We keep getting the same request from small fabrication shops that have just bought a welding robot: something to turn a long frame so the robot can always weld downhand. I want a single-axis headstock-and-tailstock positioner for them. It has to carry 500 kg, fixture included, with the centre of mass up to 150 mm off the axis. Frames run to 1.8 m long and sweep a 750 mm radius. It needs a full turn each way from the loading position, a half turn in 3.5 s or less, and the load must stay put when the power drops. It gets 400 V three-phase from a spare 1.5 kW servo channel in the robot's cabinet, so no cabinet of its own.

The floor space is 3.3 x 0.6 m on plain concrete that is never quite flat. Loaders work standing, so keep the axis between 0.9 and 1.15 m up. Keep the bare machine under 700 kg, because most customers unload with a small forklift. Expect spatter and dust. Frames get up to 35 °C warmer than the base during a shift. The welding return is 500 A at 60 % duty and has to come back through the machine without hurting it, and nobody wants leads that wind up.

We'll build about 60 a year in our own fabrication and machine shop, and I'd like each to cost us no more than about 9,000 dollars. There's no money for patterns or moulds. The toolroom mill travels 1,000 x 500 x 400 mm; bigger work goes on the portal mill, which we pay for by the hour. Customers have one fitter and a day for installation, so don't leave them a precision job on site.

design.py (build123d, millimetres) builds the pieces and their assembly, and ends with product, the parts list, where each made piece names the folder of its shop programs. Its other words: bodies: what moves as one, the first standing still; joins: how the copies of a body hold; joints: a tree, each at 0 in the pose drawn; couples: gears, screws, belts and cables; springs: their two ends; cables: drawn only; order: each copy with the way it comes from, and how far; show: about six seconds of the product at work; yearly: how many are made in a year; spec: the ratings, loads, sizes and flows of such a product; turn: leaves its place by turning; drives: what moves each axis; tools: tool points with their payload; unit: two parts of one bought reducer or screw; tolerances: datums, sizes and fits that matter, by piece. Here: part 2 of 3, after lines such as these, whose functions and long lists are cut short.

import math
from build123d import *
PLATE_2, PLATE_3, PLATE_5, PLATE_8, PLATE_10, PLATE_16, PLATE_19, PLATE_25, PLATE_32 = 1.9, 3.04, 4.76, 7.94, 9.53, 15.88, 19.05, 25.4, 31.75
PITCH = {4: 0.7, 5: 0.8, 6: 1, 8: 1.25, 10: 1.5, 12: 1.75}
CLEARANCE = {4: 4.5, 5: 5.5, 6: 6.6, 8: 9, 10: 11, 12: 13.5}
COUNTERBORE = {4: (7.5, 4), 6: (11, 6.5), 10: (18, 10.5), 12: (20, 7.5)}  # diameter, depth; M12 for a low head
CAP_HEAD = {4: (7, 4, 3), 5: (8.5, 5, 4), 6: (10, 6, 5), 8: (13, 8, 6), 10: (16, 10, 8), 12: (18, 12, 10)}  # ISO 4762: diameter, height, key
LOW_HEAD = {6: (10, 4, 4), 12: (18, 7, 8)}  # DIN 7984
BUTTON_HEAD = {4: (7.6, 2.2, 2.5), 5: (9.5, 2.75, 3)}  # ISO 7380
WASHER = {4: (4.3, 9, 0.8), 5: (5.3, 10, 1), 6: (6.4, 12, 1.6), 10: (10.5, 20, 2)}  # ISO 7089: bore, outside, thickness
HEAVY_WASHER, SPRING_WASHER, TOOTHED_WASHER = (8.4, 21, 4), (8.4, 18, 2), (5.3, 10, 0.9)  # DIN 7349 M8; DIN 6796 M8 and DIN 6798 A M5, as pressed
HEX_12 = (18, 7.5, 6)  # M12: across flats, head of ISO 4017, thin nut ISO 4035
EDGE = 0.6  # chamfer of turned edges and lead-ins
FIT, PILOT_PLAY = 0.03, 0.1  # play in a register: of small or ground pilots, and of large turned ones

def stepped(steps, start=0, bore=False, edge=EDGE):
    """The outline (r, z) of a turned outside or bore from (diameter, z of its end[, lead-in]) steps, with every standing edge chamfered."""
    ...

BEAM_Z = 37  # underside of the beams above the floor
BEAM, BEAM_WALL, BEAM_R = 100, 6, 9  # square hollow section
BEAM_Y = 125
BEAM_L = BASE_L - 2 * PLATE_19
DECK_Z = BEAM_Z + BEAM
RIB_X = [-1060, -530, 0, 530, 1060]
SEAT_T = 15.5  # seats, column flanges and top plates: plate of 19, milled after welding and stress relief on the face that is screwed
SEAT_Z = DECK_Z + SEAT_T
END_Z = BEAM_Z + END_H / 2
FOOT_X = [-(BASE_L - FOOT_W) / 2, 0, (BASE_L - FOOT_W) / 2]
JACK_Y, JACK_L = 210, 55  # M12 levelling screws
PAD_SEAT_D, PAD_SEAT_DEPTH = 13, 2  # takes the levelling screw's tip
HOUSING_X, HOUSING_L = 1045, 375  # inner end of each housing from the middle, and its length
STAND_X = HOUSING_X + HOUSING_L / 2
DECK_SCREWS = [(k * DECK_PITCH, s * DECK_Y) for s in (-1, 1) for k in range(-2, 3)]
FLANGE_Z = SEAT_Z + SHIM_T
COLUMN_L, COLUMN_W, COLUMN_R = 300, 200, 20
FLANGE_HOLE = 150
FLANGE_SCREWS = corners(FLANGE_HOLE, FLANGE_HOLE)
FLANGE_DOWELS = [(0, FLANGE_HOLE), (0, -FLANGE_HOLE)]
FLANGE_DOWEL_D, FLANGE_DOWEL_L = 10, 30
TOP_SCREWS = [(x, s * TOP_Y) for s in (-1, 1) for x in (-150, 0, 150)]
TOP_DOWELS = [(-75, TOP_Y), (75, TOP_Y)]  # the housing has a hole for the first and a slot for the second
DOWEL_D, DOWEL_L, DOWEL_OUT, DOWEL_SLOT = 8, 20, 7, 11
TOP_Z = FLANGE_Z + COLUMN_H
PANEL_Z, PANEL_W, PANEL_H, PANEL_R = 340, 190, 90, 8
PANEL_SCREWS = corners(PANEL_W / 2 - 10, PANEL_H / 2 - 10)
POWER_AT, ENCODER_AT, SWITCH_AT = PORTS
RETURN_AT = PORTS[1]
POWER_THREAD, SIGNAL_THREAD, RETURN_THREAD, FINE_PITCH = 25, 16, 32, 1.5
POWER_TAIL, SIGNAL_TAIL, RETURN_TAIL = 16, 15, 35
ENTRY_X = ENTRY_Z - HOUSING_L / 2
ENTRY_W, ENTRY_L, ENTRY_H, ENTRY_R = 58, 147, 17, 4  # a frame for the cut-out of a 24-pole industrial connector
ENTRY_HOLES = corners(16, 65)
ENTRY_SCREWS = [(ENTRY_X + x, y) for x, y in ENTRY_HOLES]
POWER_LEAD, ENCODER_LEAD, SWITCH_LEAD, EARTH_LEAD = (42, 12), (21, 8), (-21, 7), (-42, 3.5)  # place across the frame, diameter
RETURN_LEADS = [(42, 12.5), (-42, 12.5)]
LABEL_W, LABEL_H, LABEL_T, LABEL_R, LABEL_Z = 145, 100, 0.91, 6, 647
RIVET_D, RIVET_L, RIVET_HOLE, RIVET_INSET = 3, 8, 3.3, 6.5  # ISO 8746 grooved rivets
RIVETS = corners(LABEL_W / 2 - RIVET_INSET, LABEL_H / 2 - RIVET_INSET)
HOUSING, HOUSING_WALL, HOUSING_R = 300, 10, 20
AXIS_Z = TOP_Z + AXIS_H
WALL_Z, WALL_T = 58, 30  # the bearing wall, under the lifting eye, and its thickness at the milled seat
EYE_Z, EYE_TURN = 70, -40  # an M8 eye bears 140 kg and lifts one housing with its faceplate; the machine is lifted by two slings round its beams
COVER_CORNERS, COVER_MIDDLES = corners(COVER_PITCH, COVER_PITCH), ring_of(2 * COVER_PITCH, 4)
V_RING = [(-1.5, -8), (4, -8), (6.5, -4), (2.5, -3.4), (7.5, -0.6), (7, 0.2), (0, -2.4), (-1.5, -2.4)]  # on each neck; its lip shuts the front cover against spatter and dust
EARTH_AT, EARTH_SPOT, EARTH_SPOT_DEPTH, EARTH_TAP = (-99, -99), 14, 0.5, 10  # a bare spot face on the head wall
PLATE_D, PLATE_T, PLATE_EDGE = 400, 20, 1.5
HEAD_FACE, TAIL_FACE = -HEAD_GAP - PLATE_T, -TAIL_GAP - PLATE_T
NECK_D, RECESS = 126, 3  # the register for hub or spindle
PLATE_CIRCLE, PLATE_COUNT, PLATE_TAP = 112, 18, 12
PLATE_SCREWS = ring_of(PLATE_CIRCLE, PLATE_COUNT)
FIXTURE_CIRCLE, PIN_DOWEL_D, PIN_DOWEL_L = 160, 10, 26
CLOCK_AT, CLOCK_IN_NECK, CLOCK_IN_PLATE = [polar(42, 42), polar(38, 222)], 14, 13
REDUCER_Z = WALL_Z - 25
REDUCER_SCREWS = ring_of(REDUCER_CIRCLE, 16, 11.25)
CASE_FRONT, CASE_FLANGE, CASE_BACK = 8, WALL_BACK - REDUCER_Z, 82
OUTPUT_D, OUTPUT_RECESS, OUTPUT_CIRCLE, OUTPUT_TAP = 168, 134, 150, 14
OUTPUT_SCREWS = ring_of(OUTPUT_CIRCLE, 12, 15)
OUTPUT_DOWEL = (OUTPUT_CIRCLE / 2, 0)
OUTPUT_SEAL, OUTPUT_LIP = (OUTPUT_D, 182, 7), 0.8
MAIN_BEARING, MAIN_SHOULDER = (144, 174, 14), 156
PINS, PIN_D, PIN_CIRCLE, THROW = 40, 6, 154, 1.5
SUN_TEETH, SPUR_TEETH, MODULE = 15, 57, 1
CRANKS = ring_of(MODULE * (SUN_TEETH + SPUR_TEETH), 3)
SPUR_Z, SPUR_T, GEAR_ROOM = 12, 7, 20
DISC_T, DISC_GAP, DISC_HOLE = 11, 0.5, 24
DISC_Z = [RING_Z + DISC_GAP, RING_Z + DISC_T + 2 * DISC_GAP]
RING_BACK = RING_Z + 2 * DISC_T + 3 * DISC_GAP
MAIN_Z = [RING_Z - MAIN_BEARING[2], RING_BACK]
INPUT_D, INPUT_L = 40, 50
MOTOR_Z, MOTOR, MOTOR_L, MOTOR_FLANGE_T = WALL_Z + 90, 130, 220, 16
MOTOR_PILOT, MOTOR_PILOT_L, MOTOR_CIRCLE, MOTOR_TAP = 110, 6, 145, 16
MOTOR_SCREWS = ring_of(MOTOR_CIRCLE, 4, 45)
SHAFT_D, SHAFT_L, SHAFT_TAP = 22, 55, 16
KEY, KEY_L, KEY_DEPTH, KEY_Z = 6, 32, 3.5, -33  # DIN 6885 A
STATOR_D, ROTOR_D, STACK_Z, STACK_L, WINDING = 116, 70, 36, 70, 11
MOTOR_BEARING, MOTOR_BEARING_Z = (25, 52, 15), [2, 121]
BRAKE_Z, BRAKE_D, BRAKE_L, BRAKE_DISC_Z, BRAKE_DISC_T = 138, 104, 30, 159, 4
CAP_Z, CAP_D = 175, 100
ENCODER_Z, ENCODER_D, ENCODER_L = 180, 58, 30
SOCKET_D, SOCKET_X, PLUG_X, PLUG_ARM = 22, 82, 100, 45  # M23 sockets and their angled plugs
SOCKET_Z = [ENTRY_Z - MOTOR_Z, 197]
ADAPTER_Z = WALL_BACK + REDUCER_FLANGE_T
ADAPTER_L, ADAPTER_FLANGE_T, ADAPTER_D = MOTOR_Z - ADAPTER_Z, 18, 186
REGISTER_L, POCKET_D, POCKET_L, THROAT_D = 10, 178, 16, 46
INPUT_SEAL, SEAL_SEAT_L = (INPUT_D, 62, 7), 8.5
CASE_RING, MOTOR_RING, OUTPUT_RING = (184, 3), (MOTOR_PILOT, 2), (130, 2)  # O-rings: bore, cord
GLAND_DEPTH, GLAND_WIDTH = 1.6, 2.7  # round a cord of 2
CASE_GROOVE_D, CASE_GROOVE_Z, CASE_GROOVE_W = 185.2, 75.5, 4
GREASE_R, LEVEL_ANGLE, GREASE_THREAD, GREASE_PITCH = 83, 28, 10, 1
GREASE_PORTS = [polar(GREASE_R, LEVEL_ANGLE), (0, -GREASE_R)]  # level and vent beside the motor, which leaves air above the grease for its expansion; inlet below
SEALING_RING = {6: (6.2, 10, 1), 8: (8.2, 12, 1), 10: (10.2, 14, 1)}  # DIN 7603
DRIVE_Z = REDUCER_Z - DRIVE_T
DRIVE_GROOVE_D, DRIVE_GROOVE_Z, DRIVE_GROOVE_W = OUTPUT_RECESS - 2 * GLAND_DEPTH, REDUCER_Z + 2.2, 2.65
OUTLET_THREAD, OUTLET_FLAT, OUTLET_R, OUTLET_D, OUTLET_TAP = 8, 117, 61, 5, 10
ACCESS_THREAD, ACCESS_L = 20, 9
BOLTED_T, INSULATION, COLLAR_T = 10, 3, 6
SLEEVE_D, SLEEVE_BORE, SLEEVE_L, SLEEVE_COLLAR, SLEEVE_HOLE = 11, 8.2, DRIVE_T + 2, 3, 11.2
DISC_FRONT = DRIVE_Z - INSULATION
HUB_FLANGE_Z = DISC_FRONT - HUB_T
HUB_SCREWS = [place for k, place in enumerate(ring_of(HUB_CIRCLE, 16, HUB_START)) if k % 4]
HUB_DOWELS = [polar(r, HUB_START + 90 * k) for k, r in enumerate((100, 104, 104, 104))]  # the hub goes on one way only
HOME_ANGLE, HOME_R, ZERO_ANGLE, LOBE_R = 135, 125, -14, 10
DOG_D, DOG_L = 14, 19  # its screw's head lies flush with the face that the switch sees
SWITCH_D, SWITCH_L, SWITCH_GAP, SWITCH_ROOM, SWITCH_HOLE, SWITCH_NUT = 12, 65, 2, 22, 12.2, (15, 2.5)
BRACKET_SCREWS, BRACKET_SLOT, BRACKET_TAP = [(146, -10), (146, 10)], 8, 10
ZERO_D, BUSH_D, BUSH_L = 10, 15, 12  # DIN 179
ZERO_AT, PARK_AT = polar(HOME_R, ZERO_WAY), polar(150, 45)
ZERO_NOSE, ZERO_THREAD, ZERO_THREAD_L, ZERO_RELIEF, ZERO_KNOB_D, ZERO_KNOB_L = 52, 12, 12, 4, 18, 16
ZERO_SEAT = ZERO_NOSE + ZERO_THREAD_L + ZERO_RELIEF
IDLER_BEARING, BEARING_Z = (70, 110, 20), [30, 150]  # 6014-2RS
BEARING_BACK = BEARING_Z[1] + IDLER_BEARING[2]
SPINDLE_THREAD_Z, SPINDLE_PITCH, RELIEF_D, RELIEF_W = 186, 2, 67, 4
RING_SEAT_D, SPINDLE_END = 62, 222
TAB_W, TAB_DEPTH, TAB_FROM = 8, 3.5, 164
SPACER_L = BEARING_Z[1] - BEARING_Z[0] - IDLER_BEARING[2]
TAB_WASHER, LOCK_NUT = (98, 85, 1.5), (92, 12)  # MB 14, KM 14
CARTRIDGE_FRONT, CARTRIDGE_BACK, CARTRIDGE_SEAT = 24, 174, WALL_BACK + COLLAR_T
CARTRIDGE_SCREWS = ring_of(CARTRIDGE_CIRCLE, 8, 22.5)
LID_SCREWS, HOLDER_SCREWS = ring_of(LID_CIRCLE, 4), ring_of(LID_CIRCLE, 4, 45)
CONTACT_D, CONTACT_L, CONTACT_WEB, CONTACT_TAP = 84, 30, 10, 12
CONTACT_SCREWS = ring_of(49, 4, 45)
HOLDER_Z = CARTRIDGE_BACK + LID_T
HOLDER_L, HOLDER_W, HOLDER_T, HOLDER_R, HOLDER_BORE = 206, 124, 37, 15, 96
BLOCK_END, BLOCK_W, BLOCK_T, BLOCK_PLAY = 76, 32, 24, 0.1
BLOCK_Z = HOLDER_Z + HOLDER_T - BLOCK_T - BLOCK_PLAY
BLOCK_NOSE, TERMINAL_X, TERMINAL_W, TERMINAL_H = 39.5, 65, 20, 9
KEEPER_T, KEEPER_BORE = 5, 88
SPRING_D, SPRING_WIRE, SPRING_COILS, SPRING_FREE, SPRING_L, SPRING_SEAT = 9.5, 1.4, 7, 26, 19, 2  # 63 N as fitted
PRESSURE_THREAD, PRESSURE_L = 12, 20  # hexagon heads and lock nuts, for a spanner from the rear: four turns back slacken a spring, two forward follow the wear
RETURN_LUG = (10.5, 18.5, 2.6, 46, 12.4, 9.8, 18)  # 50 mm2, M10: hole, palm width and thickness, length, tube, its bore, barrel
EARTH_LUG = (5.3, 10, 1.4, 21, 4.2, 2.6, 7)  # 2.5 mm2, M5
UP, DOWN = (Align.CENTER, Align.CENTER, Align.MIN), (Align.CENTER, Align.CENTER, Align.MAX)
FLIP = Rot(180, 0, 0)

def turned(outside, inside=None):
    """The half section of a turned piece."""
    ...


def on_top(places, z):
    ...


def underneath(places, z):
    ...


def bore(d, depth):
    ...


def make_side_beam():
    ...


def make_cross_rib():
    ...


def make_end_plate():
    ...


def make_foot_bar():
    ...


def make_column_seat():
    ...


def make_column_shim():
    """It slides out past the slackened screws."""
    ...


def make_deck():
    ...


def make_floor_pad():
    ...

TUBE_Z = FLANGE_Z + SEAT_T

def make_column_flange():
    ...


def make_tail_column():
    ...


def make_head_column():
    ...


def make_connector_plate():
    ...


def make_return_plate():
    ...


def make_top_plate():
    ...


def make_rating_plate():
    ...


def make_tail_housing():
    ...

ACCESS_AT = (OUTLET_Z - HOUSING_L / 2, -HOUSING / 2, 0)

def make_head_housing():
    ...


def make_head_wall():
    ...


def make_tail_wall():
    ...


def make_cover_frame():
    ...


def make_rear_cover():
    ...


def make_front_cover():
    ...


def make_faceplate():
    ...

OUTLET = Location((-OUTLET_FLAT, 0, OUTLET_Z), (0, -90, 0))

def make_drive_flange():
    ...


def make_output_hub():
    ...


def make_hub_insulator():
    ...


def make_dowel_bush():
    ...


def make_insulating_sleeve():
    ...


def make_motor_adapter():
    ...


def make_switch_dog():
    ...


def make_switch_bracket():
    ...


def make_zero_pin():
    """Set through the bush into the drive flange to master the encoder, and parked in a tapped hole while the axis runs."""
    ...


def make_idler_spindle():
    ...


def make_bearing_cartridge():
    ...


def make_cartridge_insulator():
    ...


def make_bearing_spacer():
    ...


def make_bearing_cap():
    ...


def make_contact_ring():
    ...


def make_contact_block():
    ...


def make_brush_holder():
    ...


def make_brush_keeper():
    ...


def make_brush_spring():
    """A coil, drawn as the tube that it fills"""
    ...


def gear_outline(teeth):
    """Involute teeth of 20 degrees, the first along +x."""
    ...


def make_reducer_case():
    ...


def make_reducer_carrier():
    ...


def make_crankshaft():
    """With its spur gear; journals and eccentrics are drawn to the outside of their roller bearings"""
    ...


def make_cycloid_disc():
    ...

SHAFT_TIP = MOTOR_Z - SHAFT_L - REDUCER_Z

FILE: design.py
def make_input_pinion():
    stem = MODULE * (SUN_TEETH + 2)
    outside = stepped([(stem, RING_BACK), (INPUT_D, RING_BACK + INPUT_L)], SPUR_Z + SPUR_T + 1, edge=1)
    with BuildPart() as pinion:
        extrude(gear_outline(SUN_TEETH).moved(Pos(0, 0, SPUR_Z - 1)), SPUR_T + 2)
        revolve(turned(outside), Axis.Z)
        with on_top([(0, 0)], RING_BACK + INPUT_L):
            bore(CLEARANCE[6], RING_BACK + INPUT_L)
            bore(SHAFT_D + FIT, RING_BACK + INPUT_L - SHAFT_TIP)
        with Locations((0, SHAFT_D / 2, SHAFT_TIP + 3)):  # keyway
            Box(KEY, 2 * (KEY - KEY_DEPTH + 0.3), INPUT_L, align=UP, mode=Mode.SUBTRACT)
    return pinion.part


# ---------------------------------------------------------------- bought: the motor
def make_motor_housing():
    seat = MOTOR_BEARING[1]
    room = [(MOTOR_BEARING[0] + 2, MOTOR_BEARING_Z[0]), (seat, MOTOR_BEARING_Z[0] + MOTOR_BEARING[2] + 3), (STATOR_D, MOTOR_BEARING_Z[1] - 1),
            (seat, BRAKE_Z), (BRAKE_D, BRAKE_Z + BRAKE_L + 2), (MOTOR_BEARING[0] + 2, ENCODER_Z), (CAP_D - 6, MOTOR_L - 3), (0, MOTOR_L)]
    with BuildPart() as housing:
        with BuildSketch():
            RectangleRounded(MOTOR, MOTOR, 6)
        extrude(amount=MOTOR_FLANGE_T)
        with BuildSketch():  # the corners are cut back for the flange's screws
            Rectangle(MOTOR, MOTOR)
            Rectangle(MOTOR - 2, MOTOR - 2, rotation=45, mode=Mode.INTERSECT)
        extrude(amount=CAP_Z)
        Cylinder(MOTOR_PILOT / 2 - FIT / 2, MOTOR_PILOT_L, align=DOWN)
        Cylinder(CAP_D / 2, MOTOR_L, align=UP)
        with Locations(*[Location((SOCKET_X, 0, z), (0, 90, 0)) for z in SOCKET_Z]):  # sockets for power and encoder, without their keys and pins
            Cylinder(SOCKET_D / 2, SOCKET_X, align=DOWN)
        revolve(turned(stepped(room, -MOTOR_PILOT_L, bore=True, edge=0)[:-2]), Axis.Z, mode=Mode.SUBTRACT)
        with on_top(MOTOR_SCREWS, MOTOR_FLANGE_T):
            bore(CLEARANCE[8], MOTOR_FLANGE_T)
    return housing.part


def make_motor_stator():
    outside = [(STATOR_D - 10, STACK_Z), (STATOR_D, STACK_Z + STACK_L), (STATOR_D - 10, STACK_Z + STACK_L + WINDING)]
    inside = [(ROTOR_D + 6, STACK_Z), (ROTOR_D + 1.2, STACK_Z + STACK_L), (ROTOR_D + 6, STACK_Z + STACK_L + WINDING)]
    with BuildPart() as stator:
        revolve(turned(stepped(outside, STACK_Z - WINDING, edge=0), stepped(inside, STACK_Z - WINDING, bore=True, edge=0)), Axis.Z)
    return stator.part


def make_motor_rotor():
    journal = MOTOR_BEARING[0]
    steps = [(SHAFT_D, -MOTOR_PILOT_L), (journal, MOTOR_BEARING_Z[0] + MOTOR_BEARING[2]), (32, STACK_Z), (ROTOR_D, STACK_Z + STACK_L), (32, MOTOR_BEARING_Z[1]),
             (journal, BRAKE_DISC_Z), (BRAKE_D - 14, BRAKE_DISC_Z + BRAKE_DISC_T), (20, ENCODER_Z - 2), (10, ENCODER_Z + 12)]
    with BuildPart() as rotor:
        revolve(turned(stepped(steps, -SHAFT_L, edge=0.4)), Axis.Z)
        with underneath([(0, 0)], -SHAFT_L):
            bore(6, SHAFT_TAP)
        with BuildSketch(Plane.XZ.offset(KEY_DEPTH - SHAFT_D / 2)):
            with Locations((0, KEY_Z)):
                SlotOverall(KEY_L, KEY, rotation=90)
        extrude(amount=-KEY_DEPTH, mode=Mode.SUBTRACT)
    return rotor.part


def make_motor_brake():
    inside = [(40, BRAKE_DISC_Z - 0.2), (BRAKE_D - 10, BRAKE_DISC_Z + BRAKE_DISC_T + 0.2), (40, BRAKE_Z + BRAKE_L)]
    with BuildPart() as brake:
        revolve(turned(stepped([(BRAKE_D, BRAKE_Z + BRAKE_L)], BRAKE_Z), stepped(inside, BRAKE_Z, bore=True, edge=0)), Axis.Z)
    return brake.part


def make_motor_encoder():
    with BuildPart() as encoder:
        Cylinder(ENCODER_D / 2, ENCODER_L, align=UP)
        with underneath([(0, 0)], 0):
            bore(10.4, 13)
    return encoder.part


def make_motor_plug():
    """M23, angled: it goes on along -z, and the cable leaves along -y."""
    reach = PLUG_X - SOCKET_X
    with BuildPart() as plug:
        with Locations((0, 0, -reach - 12)):
            Cylinder(14, 18, align=UP)
            Cylinder(12, reach + 24, align=UP)
        chamfer(plug.faces().sort_by(Axis.Z)[-1].edges(), 3)
        with Locations(Rot(90, 0, 0)):
            Cylinder(10.5, PLUG_ARM, align=UP)
        with underneath([(0, 0)], -reach - 12):
            bore(SOCKET_D, 12)
    return plug.part


# ---------------------------------------------------------------- bought: standard parts
def make_sleeve(inside, outside, length):
    with BuildPart() as sleeve:
        with BuildSketch():
            Circle(outside / 2)
            Circle(inside / 2, mode=Mode.SUBTRACT)
        extrude(amount=length)
    return sleeve.part


def hex_socket(key, top, depth):
    with BuildSketch(Plane.XY.offset(top - depth)) as socket:
        RegularPolygon(key / 2, 6, major_radius=False)
    return socket.sketch


def make_cap_screw(d, length, head=None):
    across, high, key = head or CAP_HEAD[d]
    with BuildPart() as screw:
        revolve(turned([(d / 2 - 0.5, -length), (d / 2, 0.5 - length), (d / 2, 0), (across / 2, 0), (across / 2, 0.9 * high), (across / 2 - 0.1 * high, high)]), Axis.Z)
        extrude(hex_socket(key, high, 0.55 * high), high, mode=Mode.SUBTRACT)
    return screw.part


def make_button_screw(d, length):
    across, high, key = BUTTON_HEAD[d]
    with BuildPart() as screw:
        revolve(turned([(d / 2 - 0.5, -length), (d / 2, 0.5 - length), (d / 2, 0), (across / 2, 0), (across / 2, 0.15 * high), (0.42 * across, 0.55 * high), (0.22 * across, high)]), Axis.Z)
        extrude(hex_socket(key, high, 0.6 * high), high, mode=Mode.SUBTRACT)
    return screw.part


def make_hex_screw(d, length, across, high):
    with BuildPart() as screw:
        revolve(turned([(d / 2 - EDGE, -length), (d / 2, EDGE - length), (d / 2, 0)]), Axis.Z)
        extrude(hex_socket(across, 0, 0), high)
    return screw.part


def make_screw_plug(d, length, collar, high):
    with BuildPart() as plug:
        revolve(turned(stepped([(d, 0), (collar, high)], -length, edge=0.4)), Axis.Z)
        extrude(hex_socket(d / 2, high, high + 2), high + 2, mode=Mode.SUBTRACT)
    return plug.part


def make_dowel(d, length):
    with BuildPart() as dowel:
        revolve(turned(stepped([(d, length)], edge=0.8)), Axis.Z)
    return dowel.part


def make_key():
    with BuildPart() as key:
        with BuildSketch():
            SlotOverall(KEY_L, KEY)
        extrude(amount=KEY)
        chamfer(key.faces().sort_by(Axis.Z)[0].edges() + key.faces().sort_by(Axis.Z)[-1].edges(), 0.3)
    return key.part


def make_o_ring(inside, cord):
    with BuildPart() as ring:
        Torus((inside + cord) / 2, cord / 2)
    return ring.part


def make_lip_seal(shaft, outside, width, grip=0):
    """The air side lies on z = 0; grip is how far the free lip reaches into the shaft."""
    r, room = shaft / 2, (outside - shaft) / 2
    section = [(0.93, 0), (1, 0.1), (1, 1), (0.75, 1), (0.72, 0.28), (0.25, 0.28), (0.28, 0.95), (0.15, 0.95), (-grip / room, 0.72), (0.14, 0.28), (0.15, 0)]
    with BuildPart() as seal:
        with BuildSketch(Plane.XZ):
            Polygon(*[(r + a * room, b * width) for a, b in section], align=None)
        revolve(axis=Axis.Z)
    return seal.part


def make_bearing_ring(inside, outside, width, outer):
    """One ring of a ball bearing. The inner one carries the row of balls, drawn as a ring"""
    middle, deep = (inside + outside) / 4, (outside - inside) / 2
    ball = 0.28 * deep
    with BuildPart() as ring:
        with BuildSketch(Plane.XZ):
            with Locations((middle + (0.35 if outer else -0.35) * deep, width / 2)):
                Rectangle(0.3 * deep, width)
            with Locations((middle, width / 2)):
                Circle(ball + FIT * outer, mode=Mode.SUBTRACT if outer else Mode.ADD)
        revolve(axis=Axis.Z)
    return ring.part


def make_lock_nut():
    across, high = LOCK_NUT
    with BuildPart() as nut:
        revolve(turned([(TAB_WASHER[1] / 2, 0), (across / 2, 3), (across / 2, high)], [(IDLER_BEARING[0] / 2, 0), (IDLER_BEARING[0] / 2, high)]), Axis.Z)
        with PolarLocations(across / 2, 4):
            Box(7, TAB_W, high, align=UP, mode=Mode.SUBTRACT)
    return nut.part


def make_tab_washer():
    tabs, rim, thick = TAB_WASHER
    with BuildPart() as washer:
        with BuildSketch():
            Circle(rim / 2)
            with PolarLocations((rim + tabs) / 4 - 1, 19):
                Rectangle((tabs - rim) / 2 + 1, TAB_W - 0.5)
            Circle(IDLER_BEARING[0] / 2 + 0.1, mode=Mode.SUBTRACT)
            with Locations((0, IDLER_BEARING[0] / 2)):
                Rectangle(TAB_W - 0.2, 2 * TAB_DEPTH - 0.6)
        extrude(amount=thick)
        with Locations((LOCK_NUT[0] / 2 - 2.5, 0, 0)):  # the tab that is bent into a slot of the nut
            Box(thick, TAB_W - 0.5, 5 * thick, align=UP)
    return washer.part


def make_thin_nut(d, across, high):
    with BuildPart() as nut:
        with BuildSketch():
            RegularPolygon(across / 2, 6, major_radius=False)
            Circle(d / 2, mode=Mode.SUBTRACT)
        extrude(amount=high)
    return nut.part


def make_v_ring():
    """Its bore is drawn into the neck that stretches it, and its lip 0.2 into the cover at z = 0."""
    with BuildPart() as ring:
        with BuildSketch(Plane.XZ):
            Polygon(*[(NECK_D / 2 + r, z) for r, z in V_RING], align=None)
        revolve(axis=Axis.Z)
    return ring.part


def make_eye_bolt():
    """DIN 580 M8."""
    with BuildPart() as bolt:
        revolve(turned([(3.25, -13), (4, -12.25), (4, 0), (10, 0), (10, 2.7), (2.2, 6)]), Axis.Z)
        with Locations(Location((0, 0, 18), (90, 0, 0))):
            Torus(14, 4)
    return bolt.part


def make_rivet():
    """Hammered in; the shank is drawn over the ridges of its grooves"""
    head, high, ridge = 5.2, 1.8, RIVET_D / 2 + 0.05
    with BuildPart() as rivet:
        with BuildSketch(Plane.XZ):
            with BuildLine():
                Polyline((0, high), (0, -RIVET_L), (ridge - 0.3, -RIVET_L), (ridge, 1 - RIVET_L), (ridge, 0), (head / 2, 0))
                TangentArc((0, high), (head / 2, 0), tangent=(1, 0))
            make_face()
        revolve(axis=Axis.Z)
    return rivet.part


def make_cable_entry(*leads):
    """Its two halves and their slit grommets close round finished leads; they are drawn as one"""
    with BuildPart() as entry:
        with BuildSketch():
            RectangleRounded(ENTRY_W, ENTRY_L, ENTRY_R)
        extrude(amount=ENTRY_H)
        with on_top(ENTRY_HOLES, ENTRY_H):
            bore(CLEARANCE[5], ENTRY_H)
        for y, d in leads:
            with on_top([(0, y)], ENTRY_H):
                bore(d, ENTRY_H)
    return entry.part


def make_panel_socket(thread, tail, across, nose, mouth):
    """Screwed into a plate from +z; the cabinet's plug goes into its mouth, past a key."""
    with BuildPart() as socket:
        revolve(turned(stepped([(thread, 0), (across - 2, nose)], -tail)), Axis.Z)
        extrude(hex_socket(across, 0, 0), 4)
        with on_top([(0, 0)], nose):
            bore(mouth, nose - 1)
        with Locations((0, mouth / 2, 0)):
            Box(2, 2, nose - 1, align=UP)
    return socket.part


def make_home_switch():
    with BuildPart() as switch:
        revolve(turned(stepped([(SWITCH_D, SWITCH_L)])), Axis.Z)
    return switch.part


SWITCH_PLUG_L, SWITCH_PLUG_GRIP = 40, 8


def make_switch_plug():
    with BuildPart() as plug:
        revolve(turned(stepped([(16, 4), (15, SWITCH_PLUG_L - 10), (11, SWITCH_PLUG_L)], -SWITCH_PLUG_GRIP)), Axis.Z)
        with underneath([(0, 0)], -SWITCH_PLUG_GRIP):
            bore(SWITCH_D, SWITCH_PLUG_GRIP)
    return plug.part


def make_lug(hole, palm, thick, length, tube, inside, barrel):
    """The palm lies on z = 0, and the wire leaves along +x."""
    end = length - palm / 2
    with BuildPart() as lug:
        with BuildSketch():
            Circle(palm / 2)
            Rectangle(end - barrel + 1, palm, align=(Align.MIN, Align.CENTER))
            Circle(hole / 2, mode=Mode.SUBTRACT)
        extrude(amount=thick)
        with BuildSketch(Plane.YZ.offset(end)):
            with Locations((0, tube / 2 + 0.1)):
                Circle(tube / 2)
        extrude(amount=-barrel)
        with Locations(Location((end, 0, tube / 2 + 0.1), (0, 90, 0))):
            bore(inside, 1)
    return lug.part


# ---------------------------------------------------------------- places
HEAD = Plane((-HOUSING_X, 0, AXIS_Z), x_dir=(0, -1, 0), z_dir=(-1, 0, 0)).location
TAIL = Plane((HOUSING_X, 0, AXIS_Z), x_dir=(0, 1, 0), z_dir=(1, 0, 0)).location
ENDS = [HEAD, TAIL]
FACES = [HEAD * Pos(0, 0, HEAD_FACE), TAIL * Pos(0, 0, TAIL_FACE)]
STANDS = [Pos(-STAND_X, 0, 0) * Rot(0, 0, 180), Pos(STAND_X, 0, 0)]  # +x points away from the work
SIDES = [Rot(0, 0, 180), Rot(0, 0, 0)]
ACROSS = Plane.YZ.location  # a plate that stands across the base
PANELS = [Plane((s * STAND_X, COLUMN_W / 2, PANEL_Z), x_dir=(-1, 0, 0), z_dir=(0, 1, 0)).location for s in (-1, 1)]
LABEL = STANDS[0] * Pos(COLUMN_L / 2, 0, LABEL_Z) * ACROSS
REDUCER, SERVO, HOME = HEAD * Pos(0, 0, REDUCER_Z), HEAD * Pos(0, 0, MOTOR_Z), HEAD * Rot(0, 0, HOME_ANGLE)
BRUSHES = [TAIL, TAIL * Rot(0, 0, 180)]
FEET = [(x, s * JACK_Y) for x in FOOT_X for s in (-1, 1)]
HUB_WASHER_Z, CARTRIDGE_WASHER_Z = REDUCER_Z + SLEEVE_COLLAR, CARTRIDGE_SEAT + BOLTED_T + SLEEVE_COLLAR
SWITCH_Z, BRACKET_Z = REDUCER_Z + DOG_L + SWITCH_GAP, WALL_Z + PLATE_32
EARTH = HEAD * Pos(*EARTH_AT, WALL_Z + PLATE_32 - EARTH_SPOT_DEPTH + TOOTHED_WASHER[2])  # on the serrated washer
PINION_SCREW_Z = SPUR_Z - 1 - SEALING_RING[6][2]
LUG_Z = BLOCK_Z + BLOCK_T + TERMINAL_H
KEEPER_Z = HOLDER_Z + HOLDER_T
SPRING_X = BLOCK_END - SPRING_SEAT


def at(frames, places, z, turn=Location()):
    """One place for each hole in each frame."""
    return [frame * Pos(x, y, z) * turn for frame in (frames if isinstance(frames, list) else [frames]) for x, y in places]


def insulated(z):
    """One place for each screw of hub and cartridge, so far above its sleeve."""
    return at(HEAD, HUB_SCREWS, HUB_WASHER_Z + z) + at(TAIL, CARTRIDGE_SCREWS, CARTRIDGE_WASHER_Z + z)


if __name__ == "__main__":
    beam, rib, end_plate, foot_bar, seat, pad = make_side_beam(), make_cross_rib(), make_end_plate(), make_foot_bar(), make_column_seat(), make_floor_pad()
    flange, top_plate, shim, frame = make_column_flange(), make_top_plate(), make_column_shim(), make_cover_frame()
    rear_cover, front_cover, faceplate, sleeve = make_rear_cover(), make_front_cover(), make_faceplate(), make_insulating_sleeve()
    block, spring, crank, disc, plug = make_contact_block(), make_brush_spring(), make_crankshaft(), make_cycloid_disc(), make_motor_plug()
    main_inner, main_outer, motor_inner, motor_outer, idler_inner, idler_outer = (
        make_bearing_ring(*size, outer) for size in (MAIN_BEARING, MOTOR_BEARING, IDLER_BEARING) for outer in (False, True))
    m4x10, m5x12, m5x25, m6x16, m6x20, m6x50, m8x25, m8x30, m8x35, m8x50, m10x16, m12x55 = (
        make_cap_screw(*size) for size in ((4, 10), (5, 12), (5, 25), (6, 16), (6, 20), (6, 50), (8, 25), (8, 30), (8, 35), (8, 50), (10, 16), (12, JACK_L)))
    low_screw, corner_screw, middle_screw = make_cap_screw(12, 25, LOW_HEAD[12]), make_button_screw(5, 10), make_button_screw(4, 10)
    washer_4, washer_5, washer_6, washer_10, heavy_washer, spring_washer = (make_sleeve(*sizes) for sizes in (*WASHER.values(), HEAVY_WASHER, SPRING_WASHER))
    dowel, pin_dowel, flange_dowel = make_dowel(DOWEL_D, DOWEL_L), make_dowel(PIN_DOWEL_D, PIN_DOWEL_L), make_dowel(FLANGE_DOWEL_D, FLANGE_DOWEL_L)
    eye, rivet, v_ring, dowel_bush = make_eye_bolt(), make_rivet(), make_v_ring(), make_dowel_bush()
    grease_plug, plug_ring, thin_nut = make_screw_plug(GREASE_THREAD, 8, 14, 3), make_sleeve(*SEALING_RING[GREASE_THREAD]), make_thin_nut(SWITCH_D, *SWITCH_NUT)
    signal_socket, lug = make_panel_socket(SIGNAL_THREAD, SIGNAL_TAIL, 18, 10, 12), make_lug(*RETURN_LUG)
    pressure_screw, pressure_nut = make_hex_screw(PRESSURE_THREAD, PRESSURE_L, *HEX_12[:2]), make_thin_nut(PRESSURE_THREAD, HEX_12[0], HEX_12[2])
    floor = Location()

    assembly = Compound(children=[
        *[place * pad for place in at(floor, FEET, 0)],  # Floor pad
        *[place * m12x55 for place in at(floor, FEET, PLATE_16 - PAD_SEAT_DEPTH + JACK_L)],  # Levelling screw
        *[Pos(x, 0, BEAM_Z - PLATE_19) * foot_bar for x in FOOT_X],  # Foot bar
        *[side * Pos(0, BEAM_Y, BEAM_Z + BEAM / 2) * beam for side in SIDES],  # Side beam
        *[Pos(x - PLATE_10 / 2, 0, BEAM_Z + BEAM / 2) * ACROSS * rib for x in RIB_X],  # Cross rib
        *[side * Pos(BEAM_L / 2, 0, END_Z) * ACROSS * end_plate for side in SIDES],  # End plate
        *[stand * Pos(0, 0, DECK_Z) * seat for stand in STANDS],  # Column seat
        Pos(0, 0, DECK_Z) * make_deck(),  # Deck-1
        *[place * corner_screw for place in at(floor, DECK_SCREWS, DECK_Z + PLATE_3)],  # Deck screw

        *[stand * side * Pos(FLANGE_HOLE, 0, SEAT_Z) * shim for stand in STANDS for side in SIDES],  # Column shim
        *[stand * Pos(0, 0, FLANGE_Z) * flange for stand in STANDS],  # Column flange
        STANDS[0] * Pos(0, 0, TUBE_Z) * make_head_column(),  # Head column-1
        STANDS[1] * Pos(0, 0, TUBE_Z) * make_tail_column(),  # Tail column-1
        *[stand * Pos(0, 0, TOP_Z - SEAT_T) * top_plate for stand in STANDS],  # Top plate
        *[place * low_screw for place in at(STANDS, FLANGE_SCREWS, TUBE_Z - COUNTERBORE[12][1])],  # Column screw
        *[place * flange_dowel for place in at(STANDS, FLANGE_DOWELS, SEAT_Z - FLANGE_DOWEL_L / 2 + 1)],  # Column dowel
        *[place * m10x16 for place in at(STANDS, TOP_SCREWS, TOP_Z - SEAT_T + COUNTERBORE[10][1], FLIP)],  # Housing screw
        *[place * dowel for place in at(STANDS, TOP_DOWELS, TOP_Z + DOWEL_OUT - DOWEL_L)],  # Housing dowel
        PANELS[0] * make_connector_plate(),  # Connector plate-1
        PANELS[1] * make_return_plate(),  # Return plate-1
        *[place * m5x12 for place in at(PANELS, PANEL_SCREWS, PLATE_5)],  # Panel screw
        PANELS[0] * Pos(*POWER_AT, PLATE_5) * make_panel_socket(POWER_THREAD, POWER_TAIL, 27, 22, 19),  # Power socket-1
        PANELS[0] * Pos(*ENCODER_AT, PLATE_5) * signal_socket,  # Encoder socket-1
        PANELS[0] * Pos(*SWITCH_AT, PLATE_5) * signal_socket,  # Switch socket-1

        PANELS[1] * Pos(*RETURN_AT, PLATE_5) * make_panel_socket(RETURN_THREAD, RETURN_TAIL, 38, 18, 13),  # Return socket-1
        STANDS[0] * Pos(ENTRY_X, 0, TOP_Z) * make_cable_entry(POWER_LEAD, ENCODER_LEAD, SWITCH_LEAD, EARTH_LEAD),  # Head cable entry-1
        STANDS[1] * Pos(ENTRY_X, 0, TOP_Z) * make_cable_entry(*RETURN_LEADS),  # Tail cable entry-1
        *[place * m5x25 for place in at(STANDS, ENTRY_SCREWS, TOP_Z + ENTRY_H)],  # Entry screw
        LABEL * make_rating_plate(),  # Rating plate-1
        *[place * rivet for place in at(LABEL, RIVETS, LABEL_T)],  # Plate rivet

        STANDS[0] * Pos(0, 0, AXIS_Z) * make_head_housing(),  # Head housing-1
        STANDS[1] * Pos(0, 0, AXIS_Z) * make_tail_housing(),  # Tail housing-1
        STANDS[0] * Pos(0, 0, AXIS_Z) * Location(ACCESS_AT, (90, 0, 0)) * make_screw_plug(ACCESS_THREAD, ACCESS_L, 25, 4),  # Blanking plug-1
        HEAD * Pos(0, 0, WALL_Z) * make_head_wall(),  # Head wall-1
        TAIL * Pos(0, 0, WALL_Z) * make_tail_wall(),  # Tail wall-1
        *[end * Pos(0, 0, z) * frame for end in ENDS for z in (PLATE_2, HOUSING_L - PLATE_2 - PLATE_8)],  # Cover frame
        *[end * front_cover for end in ENDS],  # Front cover
        *[end * Pos(0, 0, HOUSING_L - PLATE_2) * rear_cover for end in ENDS],  # Rear cover
        *[place * corner_screw for place in at(ENDS, COVER_CORNERS, 0, FLIP) + at(ENDS, COVER_CORNERS, HOUSING_L)],  # Cover corner screw
        *[place * middle_screw for place in at(ENDS, COVER_MIDDLES, 0, FLIP) + at(ENDS, COVER_MIDDLES, HOUSING_L)],  # Cover middle screw
        *[Pos(s * (HOUSING_X + EYE_Z), 0, AXIS_Z + HOUSING / 2) * Rot(0, 0, EYE_TURN) * eye for s in (-1, 1)],  # Lifting eye
        *[face * faceplate for face in FACES],  # Faceplate
        *[place * m6x20 for place in at(FACES, PLATE_SCREWS, COUNTERBORE[6][1], FLIP)],  # Faceplate screw
        *[place * pin_dowel for place in at(FACES, CLOCK_AT, PLATE_T - RECESS + CLOCK_IN_NECK - PIN_DOWEL_L)],  # Faceplate dowel
        *[end * v_ring for end in ENDS],  # V-ring
        EARTH * Pos(0, 0, -TOOTHED_WASHER[2]) * make_sleeve(*TOOTHED_WASHER),  # Earth washer-1
        EARTH * make_lug(*EARTH_LUG),  # Earth lug-1
        EARTH * Pos(0, 0, EARTH_LUG[2]) * washer_5,  # Earth plain washer-1
        EARTH * Pos(0, 0, EARTH_LUG[2] + WASHER[5][2]) * m5x12,  # Earth screw-1

        REDUCER * make_reducer_case(),  # Reducer case-1
        REDUCER * make_reducer_carrier(),  # Reducer carrier-1
        *[REDUCER * Pos(0, 0, z) * main_inner for z in MAIN_Z],  # Main bearing inner ring
        *[REDUCER * Pos(0, 0, z) * main_outer for z in MAIN_Z],  # Main bearing outer ring
        REDUCER * Pos(0, 0, CASE_FRONT) * make_lip_seal(*OUTPUT_SEAL, OUTPUT_LIP),  # Output seal-1
        *[place * crank for place in at(REDUCER, CRANKS, 0)],  # Crankshaft
        REDUCER * Pos(0, THROW, DISC_Z[0] + DISC_T / 2) * disc,  # Cycloid disc-1
        REDUCER * Pos(0, -THROW, DISC_Z[1] + DISC_T / 2) * FLIP * disc,  # Cycloid disc-2
        REDUCER * make_input_pinion(),  # Input pinion-1
        REDUCER * Pos(0, 0, PINION_SCREW_Z) * make_sleeve(*SEALING_RING[6]),  # Pinion sealing ring-1
        REDUCER * Pos(0, 0, PINION_SCREW_Z) * FLIP * make_cap_screw(6, 60, LOW_HEAD[6]),  # Pinion screw-1
        REDUCER * Pos(0, 0, CASE_GROOVE_Z + CASE_GROOVE_W / 2) * make_o_ring(*CASE_RING),  # Case O-ring-1
        HEAD * Pos(0, 0, DRIVE_GROOVE_Z + DRIVE_GROOVE_W / 2) * make_o_ring(*OUTPUT_RING),  # Output O-ring-1
        HEAD * Pos(0, 0, ADAPTER_Z) * make_motor_adapter(),  # Motor adapter-1
        *[place * m8x50 for place in at(HEAD, REDUCER_SCREWS, ADAPTER_Z + ADAPTER_FLANGE_T)],  # Reducer screw
        HEAD * Pos(0, 0, ADAPTER_Z + POCKET_L + SEAL_SEAT_L) * FLIP * make_lip_seal(*INPUT_SEAL),  # Input seal-1
        *[place * plug_ring for place in at(SERVO, GREASE_PORTS, 0)],  # Sealing ring
        *[place * grease_plug for place in at(SERVO, GREASE_PORTS, 1)],  # Grease plug
        SERVO * Pos(0, 0, -GLAND_DEPTH / 2) * make_o_ring(*MOTOR_RING),  # Motor O-ring-1
        SERVO * make_motor_housing(),  # Motor housing-1
        SERVO * make_motor_stator(),  # Motor stator-1
        SERVO * make_motor_rotor(),  # Motor rotor-1
        *[SERVO * Pos(0, 0, z) * motor_inner for z in MOTOR_BEARING_Z],  # Motor bearing inner ring
        *[SERVO * Pos(0, 0, z) * motor_outer for z in MOTOR_BEARING_Z],  # Motor bearing outer ring
        SERVO * make_motor_brake(),  # Motor brake-1
        SERVO * Pos(0, 0, ENCODER_Z) * make_motor_encoder(),  # Motor encoder-1
        SERVO * Pos(0, SHAFT_D / 2 - KEY_DEPTH, KEY_Z) * Rot(-90, 0, 90) * make_key(),  # Motor key-1
        *[place * m8x30 for place in at(SERVO, MOTOR_SCREWS, MOTOR_FLANGE_T)],  # Motor screw
        SERVO * Pos(PLUG_X, 0, SOCKET_Z[0]) * Rot(0, 90, 0) * plug,  # Power plug-1
        SERVO * Pos(PLUG_X, 0, SOCKET_Z[1]) * Rot(0, 90, 0) * plug,  # Encoder plug-1
        HEAD * make_drive_flange(),  # Drive flange-1
        *[place * m8x25 for place in at(HEAD, OUTPUT_SCREWS, DRIVE_Z, FLIP)],  # Drive flange screw
        HEAD * Pos(*OUTPUT_DOWEL, REDUCER_Z - DOWEL_L / 2) * dowel,  # Carrier dowel-1
        HEAD * OUTLET * make_sleeve(*SEALING_RING[OUTLET_THREAD]),  # Outlet sealing ring-1
        HEAD * OUTLET * Pos(0, 0, SEALING_RING[OUTLET_THREAD][2]) * make_screw_plug(OUTLET_THREAD, 8, 12, 3),  # Outlet plug-1
        HEAD * Pos(0, 0, DISC_FRONT) * make_hub_insulator(),  # Hub insulator-1
        HEAD * make_output_hub(),  # Output hub-1
        *[place * dowel_bush for place in at(HEAD, HUB_DOWELS, DRIVE_Z)],  # Dowel bush
        *[place * pin_dowel for place in at(HEAD, HUB_DOWELS, HUB_FLANGE_Z)],  # Hub dowel
        *[place * FLIP * sleeve for place in insulated(0)],  # Insulating sleeve
        *[place * heavy_washer for place in insulated(0)],  # Sleeve washer
        *[place * spring_washer for place in insulated(HEAVY_WASHER[2])],  # Spring washer
        *[place * m8x35 for place in at(HEAD, HUB_SCREWS, HUB_WASHER_Z + HEAVY_WASHER[2] + SPRING_WASHER[2])],  # Hub screw
        HOME * Pos(HOME_R, 0, REDUCER_Z) * make_switch_dog(),  # Switch dog-1
        HOME * Pos(HOME_R, 0, REDUCER_Z + DOG_L - COUNTERBORE[4][1]) * make_cap_screw(4, 25),  # Dog screw-1
        HOME * Pos(0, 0, BRACKET_Z) * make_switch_bracket(),  # Switch bracket-1
        *[place * washer_4 for place in at(HOME, BRACKET_SCREWS, BRACKET_Z + PLATE_3)],  # Bracket washer
        *[place * m4x10 for place in at(HOME, BRACKET_SCREWS, BRACKET_Z + PLATE_3 + WASHER[4][2])],  # Bracket screw
        HOME * Pos(HOME_R, 0, SWITCH_Z) * make_home_switch(),  # Home switch-1
        *[HOME * Pos(HOME_R, 0, z) * thin_nut for z in (BRACKET_Z - SWITCH_NUT[1], BRACKET_Z + PLATE_3)],  # Switch nut
        HOME * Pos(HOME_R, 0, SWITCH_Z + SWITCH_L) * make_switch_plug(),  # Switch plug-1
        HEAD * Pos(*ZERO_AT, WALL_Z) * make_sleeve(ZERO_D, BUSH_D, BUSH_L),  # Zero bush-1
        HEAD * Pos(*PARK_AT, WALL_Z + PLATE_32 - ZERO_SEAT) * make_zero_pin(),  # Zero pin-1

        TAIL * Pos(0, 0, WALL_Z) * make_cartridge_insulator(),  # Cartridge insulator-1
        TAIL * make_bearing_cartridge(),  # Bearing cartridge-1
        *[place * m8x35 for place in at(TAIL, CARTRIDGE_SCREWS, CARTRIDGE_WASHER_Z + HEAVY_WASHER[2] + SPRING_WASHER[2])],  # Cartridge screw
        TAIL * make_idler_spindle(),  # Idler spindle-1
        *[TAIL * Pos(0, 0, z) * idler_inner for z in BEARING_Z],  # Idler bearing inner ring
        *[TAIL * Pos(0, 0, z) * idler_outer for z in BEARING_Z],  # Idler bearing outer ring
        TAIL * Pos(0, 0, BEARING_Z[1] - SPACER_L) * make_bearing_spacer(),  # Bearing spacer-1
        TAIL * Pos(0, 0, BEARING_BACK) * make_tab_washer(),  # Tab washer-1
        TAIL * Pos(0, 0, BEARING_BACK + TAB_WASHER[2]) * make_lock_nut(),  # Lock nut-1
        TAIL * Pos(0, 0, CARTRIDGE_BACK) * make_bearing_cap(),  # Bearing cap-1
        *[place * m6x16 for place in at(TAIL, LID_SCREWS, HOLDER_Z - COUNTERBORE[6][1])],  # Bearing cap screw
        TAIL * Pos(0, 0, SPINDLE_END) * make_contact_ring(),  # Contact ring-1
        *[place * m6x20 for place in at(TAIL, CONTACT_SCREWS, SPINDLE_END + CONTACT_WEB)],  # Contact ring screw
        TAIL * Pos(0, 0, HOLDER_Z) * make_brush_holder(),  # Brush holder-1
        TAIL * Pos(0, 0, KEEPER_Z) * make_brush_keeper(),  # Brush keeper-1
        *[place * washer_6 for place in at(TAIL, HOLDER_SCREWS, KEEPER_Z + KEEPER_T)],  # Holder washer
        *[place * m6x50 for place in at(TAIL, HOLDER_SCREWS, KEEPER_Z + KEEPER_T + WASHER[6][2])],  # Holder screw
        *[brush * Pos(0, 0, BLOCK_Z) * block for brush in BRUSHES],  # Contact block
        *[brush * Pos(SPRING_X, 0, BLOCK_Z + BLOCK_T / 2) * Rot(0, 90, 0) * spring for brush in BRUSHES],  # Brush spring
        *[brush * Pos(SPRING_X + SPRING_L + PRESSURE_L, 0, BLOCK_Z + BLOCK_T / 2) * Rot(0, 90, 0) * pressure_screw for brush in BRUSHES],  # Pressure screw
        *[brush * Pos(HOLDER_L / 2, 0, BLOCK_Z + BLOCK_T / 2) * Rot(0, 90, 0) * pressure_nut for brush in BRUSHES],  # Pressure nut
        *[TAIL * Pos(s * TERMINAL_X, 0, LUG_Z) * Rot(0, 0, -90) * lug for s in (1, -1)],  # Return lug
        *[brush * Pos(TERMINAL_X, 0, LUG_Z + RETURN_LUG[2]) * washer_10 for brush in BRUSHES],  # Lug washer
        *[brush * Pos(TERMINAL_X, 0, LUG_Z + RETURN_LUG[2] + WASHER[10][2]) * m10x16 for brush in BRUSHES],  # Lug screw
    ])


# ---------------------------------------------------------------- the product
def copies(name, last, first=1):
    return [f"{name}-{k}" for k in range(first, last + 1)]


def made(folder, material, finish, **more):
    return {"folder": folder, "material": material, "finish": finish, **more}


def bought(name, material, finish, grams, *threads):
    return {"bought": name, "material": material, "finish": finish, "grams": grams, **({"threads": list(threads)} if threads else {})}


def thread(male, d, pitch, start, end, place=(0, 0)):
    return {"male": male, "d": d, "pitch": pitch, "from": [*place, start], "to": [*place, end]}


def point(frame, x, y, z):
    return [round(v, 3) for v in (frame * Pos(x, y, z)).position]


def way(frame, x, y, z):
    return [round(v, 3) for v in (frame * Pos(x, y, z)).position - frame.position]


def cable(d, finish, *route):
    """route: (frame, place, direction); every cable lies in the fixed frame."""
    return {"d": d, "finish": finish, "through": [["frame", point(frame, *place), way(frame, *direction)] for frame, place, direction in route]}


def down_the_column(k, lead, socket, tail):
    """Through the split frame, down the column, and round to the back of a socket."""
    stand, panel, down = STANDS[k], PANELS[k], (0, 0, -1)
    (x, y), back = socket, PLATE_5 - tail
    return [(stand, (ENTRY_X, lead[0], TOP_Z + ENTRY_H + 2), down), (stand, (ENTRY_X, lead[0], TOP_Z - 3 * SEAT_T), down),
            (panel, (x, y + BEND, back - 10 - BEND), (0, -1, 0)), (panel, (x, y, back - 10), (0, 0, 1)), (panel, (x, y, back), (0, 0, 1))]


def put(pieces, direction=(0, 0, 1), travel=60):
    return {"put": pieces if isinstance(pieces, list) else [pieces], "from": list(direction), "travel": travel}


STEEL, LAMINATE = "mild steel S235", "phenolic laminate"
BLUE, GREEN, KHAKI, BLACK = "#129bdb paint", "#7bb9b1 paint", "#aaa76f paint", "#0c0c0c paint"
REDUCER_UNIT = "cycloidal reducer, two-stage, size 80E, 153:1, 784 N m rated, 1960 N m peak, 2156 N m tilting, with its input pinion"
MOTOR_UNIT = "AC servo motor, 130 flange, 400 V 1.5 kW, 7.2 N m at 2000 rpm, 21.5 N m peak, with 24 V brake 6 to 9 N m, thermal protector and multi-turn absolute encoder"
IDLER_UNIT = "ball bearing 6014-2RS, 70 x 110 x 20"
LEFT, RIGHT, ABOVE, BELOW, BEHIND = (-1, 0, 0), (1, 0, 0), (0, 0, 1), (0, 0, -1), (0, 1, 0)
AXIS = [1, 0, 0]
PAYLOAD, OFF_AXIS = 500, 150  # kg between the faceplates, and how far its centre may lie from the axis
BEND = 45
ECCENTRICS = [point(REDUCER, CRANKS[0][0], s * THROW, z + DISC_T / 2) for s, z in zip((1, -1), DISC_Z)]
REDUCER_PARTS = ["Reducer case-1", "Reducer carrier-1", "Output seal-1", *copies("Main bearing inner ring", 2), *copies("Main bearing outer ring", 2),
                 *copies("Crankshaft", 3), *copies("Cycloid disc", 2)]
MOTOR_PARTS = ["Motor housing-1", "Motor stator-1", "Motor rotor-1", "Motor brake-1", "Motor encoder-1", *copies("Motor bearing inner ring", 2), *copies("Motor bearing outer ring", 2)]
COLUMNS, HOUSINGS, WALLS = ([f"Head {piece}-1", f"Tail {piece}-1"] for piece in ("column", "housing", "wall"))
HARNESSES = [["Connector plate-1", ["Power socket-1", "Encoder socket-1", "Switch socket-1"], "Head cable entry-1"], ["Return plate-1", ["Return socket-1"], "Tail cable entry-1"]]


def stand_steps(k, name, inward, outward):
    """Column and housing of one end are welded, relieved and machined aside, and screwed on."""
    plate, sockets, entry = HARNESSES[k - 1]
    return [
        {"group": f"{name} column", "steps": [put(f"Column flange-{k}"), put(COLUMNS[k - 1]), put(f"Top plate-{k}")]},
        put(copies("Column shim", 2 * k, 2 * k - 1)),
        put(f"@{name} column"),
        put(copies("Column screw", 4 * k, 4 * k - 3)),
        {"group": f"{name} harness", "steps": [put(plate), put(sockets, BEHIND)]},
        put(f"@{name} harness", BEHIND), put(copies("Panel screw", 4 * k, 4 * k - 3), BEHIND),
        put(entry), put(copies("Entry screw", 4 * k, 4 * k - 3)),
        put(copies("Housing dowel", 2 * k, 2 * k - 1)),
        {"group": f"{name} housing", "steps": [put(HOUSINGS[k - 1]), put(WALLS[k - 1], inward, 120), put(f"Cover frame-{2 * k - 1}", inward), put(f"Cover frame-{2 * k}", outward)]},
        put(f"@{name} housing"),
        put(copies("Housing screw", 6 * k, 6 * k - 5), BELOW),
        put(f"Lifting eye-{k}"),
    ]


def closing_steps(k, inward, outward):
    return [
        put(f"Front cover-{k}", inward),
        put(copies("Cover corner screw", 4 * k, 4 * k - 3) + copies("Cover middle screw", 4 * k, 4 * k - 3), inward),
        put(f"V-ring-{k}", inward),
        put(f"Faceplate-{k}", inward),
        put(copies("Faceplate screw", PLATE_COUNT * k, PLATE_COUNT * (k - 1) + 1), inward),
        put(f"Rear cover-{k}", outward),
        put(copies("Cover corner screw", 4 * k + 8, 4 * k + 5) + copies("Cover middle screw", 4 * k + 8, 4 * k + 5), outward),
    ]


def fit(d, z, size, centre=(0, 0), **more):
    """A toleranced round face."""
    return {"at": [round(centre[0] + d / 2, 3), round(centre[1], 3), z], "size": size, **more}


def drawing(face, register, *features):
    return {"general": "ISO 2768-mK", "datums": [face, register], "features": list(features)}


product = {
    "name": "Single-axis H-type welding positioner",
    "yearly": 60,
    "pieces": {
        "Floor pad": made("floor_pad", STEEL, "#b4b38d paint"),
        "Foot bar": made("foot_bar", STEEL, BLUE),
        "Side beam": made("side_beam", STEEL, BLUE),
        "Cross rib": made("cross_rib", STEEL, BLUE),
        "End plate": made("end_plate", STEEL, BLUE),
        "Column seat": made("column_seat", STEEL, BLUE),
        "Column shim": made("column_shim", "stainless steel 304", "stainless steel"),
        "Connector plate": made("connector_plate", STEEL, "zinc steel"),
        "Return plate": made("return_plate", STEEL, "zinc steel"),
        "Deck": made("deck", STEEL, "#f1eaf4 paint"),
        "Column flange": made("column_flange", STEEL, GREEN),
        "Head column": made("head_column", STEEL, GREEN),
        "Tail column": made("tail_column", STEEL, GREEN),
        "Top plate": made("top_plate", STEEL, GREEN),
        "Rating plate": made("rating_plate", "aluminium 5052-H32", BLACK),
        "Head housing": made("head_housing", STEEL, KHAKI),
        "Tail housing": made("tail_housing", STEEL, KHAKI),
        "Head wall": made("head_wall", STEEL, KHAKI, threads=[thread(False, ZERO_THREAD, PITCH[ZERO_THREAD], 0, PLATE_32, PARK_AT)]),
        "Tail wall": made("tail_wall", STEEL, KHAKI),
        "Cover frame": made("cover_frame", STEEL, KHAKI),
        "Front cover": made("front_cover", "steel DC01", BLACK),
        "Rear cover": made("rear_cover", "steel DC01", BLACK),
        "Faceplate": made("faceplate", "steel C45", "blackened steel"),
        "Motor adapter": made("motor_adapter", "steel C45", "blackened steel"),
        "Drive flange": made("drive_flange", "steel C45", "blackened steel"),
        "Output hub": made("output_hub", "steel C45", "blackened steel"),
        "Hub insulator": made("hub_insulator", LAMINATE, "#b5682a plastic"),
        "Insulating sleeve": made("insulating_sleeve", LAMINATE, "#b5682a plastic"),
        "Dowel bush": made("dowel_bush", LAMINATE, "#b5682a plastic"),
        "Switch dog": made("switch_dog", STEEL, "zinc steel"),
        "Switch bracket": made("switch_bracket", STEEL, "zinc steel"),
        "Zero pin": made("zero_pin", "steel C45", "blackened steel", threads=[thread(True, ZERO_THREAD, PITCH[ZERO_THREAD], ZERO_NOSE, ZERO_NOSE + ZERO_THREAD_L)]),
        "Cartridge insulator": made("cartridge_insulator", LAMINATE, "#b5682a plastic"),
        "Bearing cartridge": made("bearing_cartridge", "steel C45", "blackened steel"),
        "Idler spindle": made("idler_spindle", "alloy steel 42CrMo4", "blackened steel"),
        "Bearing spacer": made("bearing_spacer", "steel C45", "blackened steel"),
        "Bearing cap": made("bearing_cap", "steel C45", "blackened steel"),
        "Contact ring": made("contact_ring", "phosphor bronze", "bronze"),
        "Contact block": made("contact_block", "copper", "copper"),
        "Brush holder": made("brush_holder", LAMINATE, "#b5682a plastic"),
        "Brush keeper": made("brush_keeper", LAMINATE, "#b5682a plastic"),
        "Brush spring": made("brush_spring", "stainless steel 304", "stainless steel"),

        "Reducer case": bought(REDUCER_UNIT, "hardened steel", "dark grey steel", 4400),
        "Reducer carrier": bought(REDUCER_UNIT, "ductile iron", "steel", 4700, *[thread(False, 8, PITCH[8], 0, OUTPUT_TAP, place) for place in OUTPUT_SCREWS]),
        "Main bearing inner ring": bought(REDUCER_UNIT, "bearing steel", "ground steel", 330),
        "Main bearing outer ring": bought(REDUCER_UNIT, "bearing steel", "ground steel", 240),
        "Output seal": bought(REDUCER_UNIT, "rubber NBR", "black rubber", 40),
        "Crankshaft": bought(REDUCER_UNIT, "hardened steel", "ground steel", 370),
        "Cycloid disc": bought(REDUCER_UNIT, "hardened steel", "ground steel", 850),
        "Input pinion": bought(REDUCER_UNIT, "hardened steel", "ground steel", 410),
        "Motor housing": bought(MOTOR_UNIT, "aluminium", "#1d1f22 paint", 2300),
        "Motor stator": bought(MOTOR_UNIT, "electrical steel and copper", "copper", 3400),
        "Motor rotor": bought(MOTOR_UNIT, "steel", "steel", 2700, thread(False, 6, PITCH[6], -SHAFT_L, SHAFT_TAP - SHAFT_L)),
        "Motor bearing inner ring": bought(MOTOR_UNIT, "bearing steel", "ground steel", 65),
        "Motor bearing outer ring": bought(MOTOR_UNIT, "bearing steel", "ground steel", 65),
        "Motor brake": bought(MOTOR_UNIT, "steel", "zinc steel", 1300),
        "Motor encoder": bought(MOTOR_UNIT, "plastic", "#b3261e plastic", 120),
        "Idler bearing inner ring": bought(IDLER_UNIT, "bearing steel", "ground steel", 330),
        "Idler bearing outer ring": bought(IDLER_UNIT, "bearing steel", "ground steel", 290),
        "Lock nut": bought("bearing lock nut KM14, M70x2", "steel", "steel", 220, thread(False, IDLER_BEARING[0], SPINDLE_PITCH, 0, LOCK_NUT[1])),
        "Tab washer": bought("tab washer MB14", "steel", "steel", 33),
        "Input seal": bought("rotary shaft seal 40 x 62 x 7, type A, nbr", "rubber NBR", "black rubber", 27),
        "Case O-ring": {"bought": "ORING 184x3", "material": "rubber NBR"},
        "Output O-ring": {"bought": "ORING 130x2", "material": "rubber NBR"},
        "Motor O-ring": {"bought": "ORING 110x2", "material": "rubber NBR"},
        "Grease plug": bought("screw plug DIN908 M10x1, steel, hexagon socket 5", STEEL, "zinc steel", 7.3, thread(True, GREASE_THREAD, GREASE_PITCH, -1.5, -8)),
        "Sealing ring": bought("flat sealing ring DIN 7603 10 x 14 x 1, copper, for M10", "copper, annealed", "copper", 0.64),
        "Outlet plug": bought("screw plug DIN908 M8x1, steel, hexagon socket 4", STEEL, "zinc steel", 5, thread(True, OUTLET_THREAD, GREASE_PITCH, -1.5, -8)),
        "Outlet sealing ring": bought("flat sealing ring DIN 7603 8 x 12 x 1, copper, for M8", "copper, annealed", "copper", 0.54),
        "V-ring": bought("V-ring shaft seal VL-130, for shafts of 125 to 135, fitted width 8 +-1.5, FKM", "rubber FKM", "black rubber", 24),
        "Pinion sealing ring": bought("flat sealing ring DIN 7603 6 x 10 x 1, copper, for M6", "copper, annealed", "copper", 0.43),
        "Motor key": bought("parallel key DIN6885 A 6 x 6 x 32, steel C45", "steel C45", "bright steel", 8.7),
        "Zero bush": bought("drill bush DIN 179 A 10 x 15 x 12, hardened", "hardened steel", "ground steel", 9.2),
        "Home switch": bought("inductive proximity switch M12x1, 4 mm, 24 V PNP, with M12 connector", "brass", "nickel", 28, thread(True, SWITCH_D, 1, 0, SWITCH_L)),
        "Switch nut": bought("hex lock nut M12x1, 15 across flats, 2.5 high", "brass", "nickel", 1.9, thread(False, SWITCH_D, 1, 0, SWITCH_NUT[1])),
        "Switch plug": bought("M12 sensor cable socket, 4-pole, A-coded, straight, 250 V 4 A", "pa66", "black plastic", 20, thread(False, SWITCH_D, 1, -SWITCH_PLUG_GRIP, 0)),
        "Power plug": bought("circular cable plug M23, 8 pins, angled, push-pull, 630 V, 30 A", "zinc", "nickel", 120),
        "Encoder plug": bought("circular cable plug M23, 12 pins, angled, push-pull, 160 V, 7 A", "zinc", "nickel", 110),
        "Power socket": bought("circular connector M23, 8 pins, panel, M25x1.5, 630 V, 30 A", "zinc", "nickel", 70, thread(True, POWER_THREAD, FINE_PITCH, 0, -POWER_TAIL)),
        "Encoder socket": bought("M12 panel socket, 8-pole, A-coded, screw-in M16x1.5, 30 V 2 A", "brass", "nickel", 18, thread(True, SIGNAL_THREAD, FINE_PITCH, 0, -SIGNAL_TAIL)),
        "Switch socket": bought("M12 panel socket, 5-pole, B-coded, screw-in M16x1.5, 60 V 4 A", "brass", "nickel", 18, thread(True, SIGNAL_THREAD, FINE_PITCH, 0, -SIGNAL_TAIL)),
        "Return socket": bought("insulated welding panel socket EN 60974-12, 13 mm pin, 70 to 95 mm2, 500 A, M32x1.5", "brass in pa66", "black plastic", 190,
                                thread(True, RETURN_THREAD, FINE_PITCH, 0, -20)),
        "Return lug": bought("tubular cable lug 50 mm2, M10, for fine-stranded welding cable", "copper, tinned", "tin", 16.5),
        "Earth lug": bought("tubular cable lug 2.5 mm2, M5", "copper, tinned", "tin", 1.5),
        "Head cable entry": bought("split cable entry frame for a 112 x 36 cut-out, IP54, with slit grommets 12, 8, 7 and 3.5", "pa6", "black plastic", 110),
        "Tail cable entry": bought("split cable entry frame for a 112 x 36 cut-out, IP54, with two slit grommets 12.5", "pa6", "black plastic", 110),
        "Blanking plug": bought("blanking plug M20x1.5, nylon, hexagon socket 10", "pa6", "black plastic", 4.5, thread(True, ACCESS_THREAD, FINE_PITCH, 0, -ACCESS_L)),
        "Lifting eye": bought("eye bolt DIN580 M8, 140 kg, steel C15E, zinc-plated", "forged steel C15E", "zinc steel", 47, thread(True, 8, PITCH[8], -13, 0)),
        "Plate rivet": bought("round head grooved rivet ISO 8746 3 x 8, for name plates", "stainless steel 304", "stainless steel", 0.65),
        "Column dowel": bought("hardened dowel pin 10 m6 x 30, steel, ISO 8734", "hardened steel, 60 HRC", "ground steel", 18.5),
        "Housing dowel": bought("hardened dowel pin 8 m6 x 20, steel, ISO 8734", "hardened steel, 60 HRC", "ground steel", 7.8),
        "Carrier dowel": bought("hardened dowel pin 8 m6 x 20, steel, ISO 8734", "hardened steel, 60 HRC", "ground steel", 7.8),
        "Faceplate dowel": bought("hardened dowel pin 10 m6 x 26, steel, ISO 8734", "hardened steel, 60 HRC", "ground steel", 16),
        "Hub dowel": bought("hardened dowel pin 10 m6 x 26, steel, ISO 8734", "hardened steel, 60 HRC", "ground steel", 16),
        "Column screw": bought("low head cap screw DIN 7984 M12x25, 10.9", "steel", "zinc steel", 32, thread(True, 12, PITCH[12], 0, -25)),
        "Levelling screw": {"bought": "ISO4762 M12x55", "finish": "zinc steel"},
        "Housing screw": {"bought": "ISO4762 M10x16"},
        "Lug screw": {"bought": "ISO4762 M10x16"},
        "Reducer screw": {"bought": "ISO4762 M8x50"},
        "Motor screw": {"bought": "ISO4762 M8x30"},
        "Drive flange screw": {"bought": "ISO4762 M8x25"},  # class 12.9, 32 N m
        "Hub screw": {"bought": "ISO4762 M8x35"},
        "Cartridge screw": {"bought": "ISO4762 M8x35"},
        "Pinion screw": bought("low head cap screw DIN 7984 M6x60, 10.9", "steel", "blackened steel", 14, thread(True, 6, PITCH[6], -42, -60)),
        "Holder screw": {"bought": "ISO4762 M6x50"},
        "Faceplate screw": {"bought": "ISO4762 M6x20", "finish": "steel"},  # class 12.9, 15 N m
        "Contact ring screw": {"bought": "ISO4762 M6x20"},
        "Bearing cap screw": {"bought": "ISO4762 M6x16"},
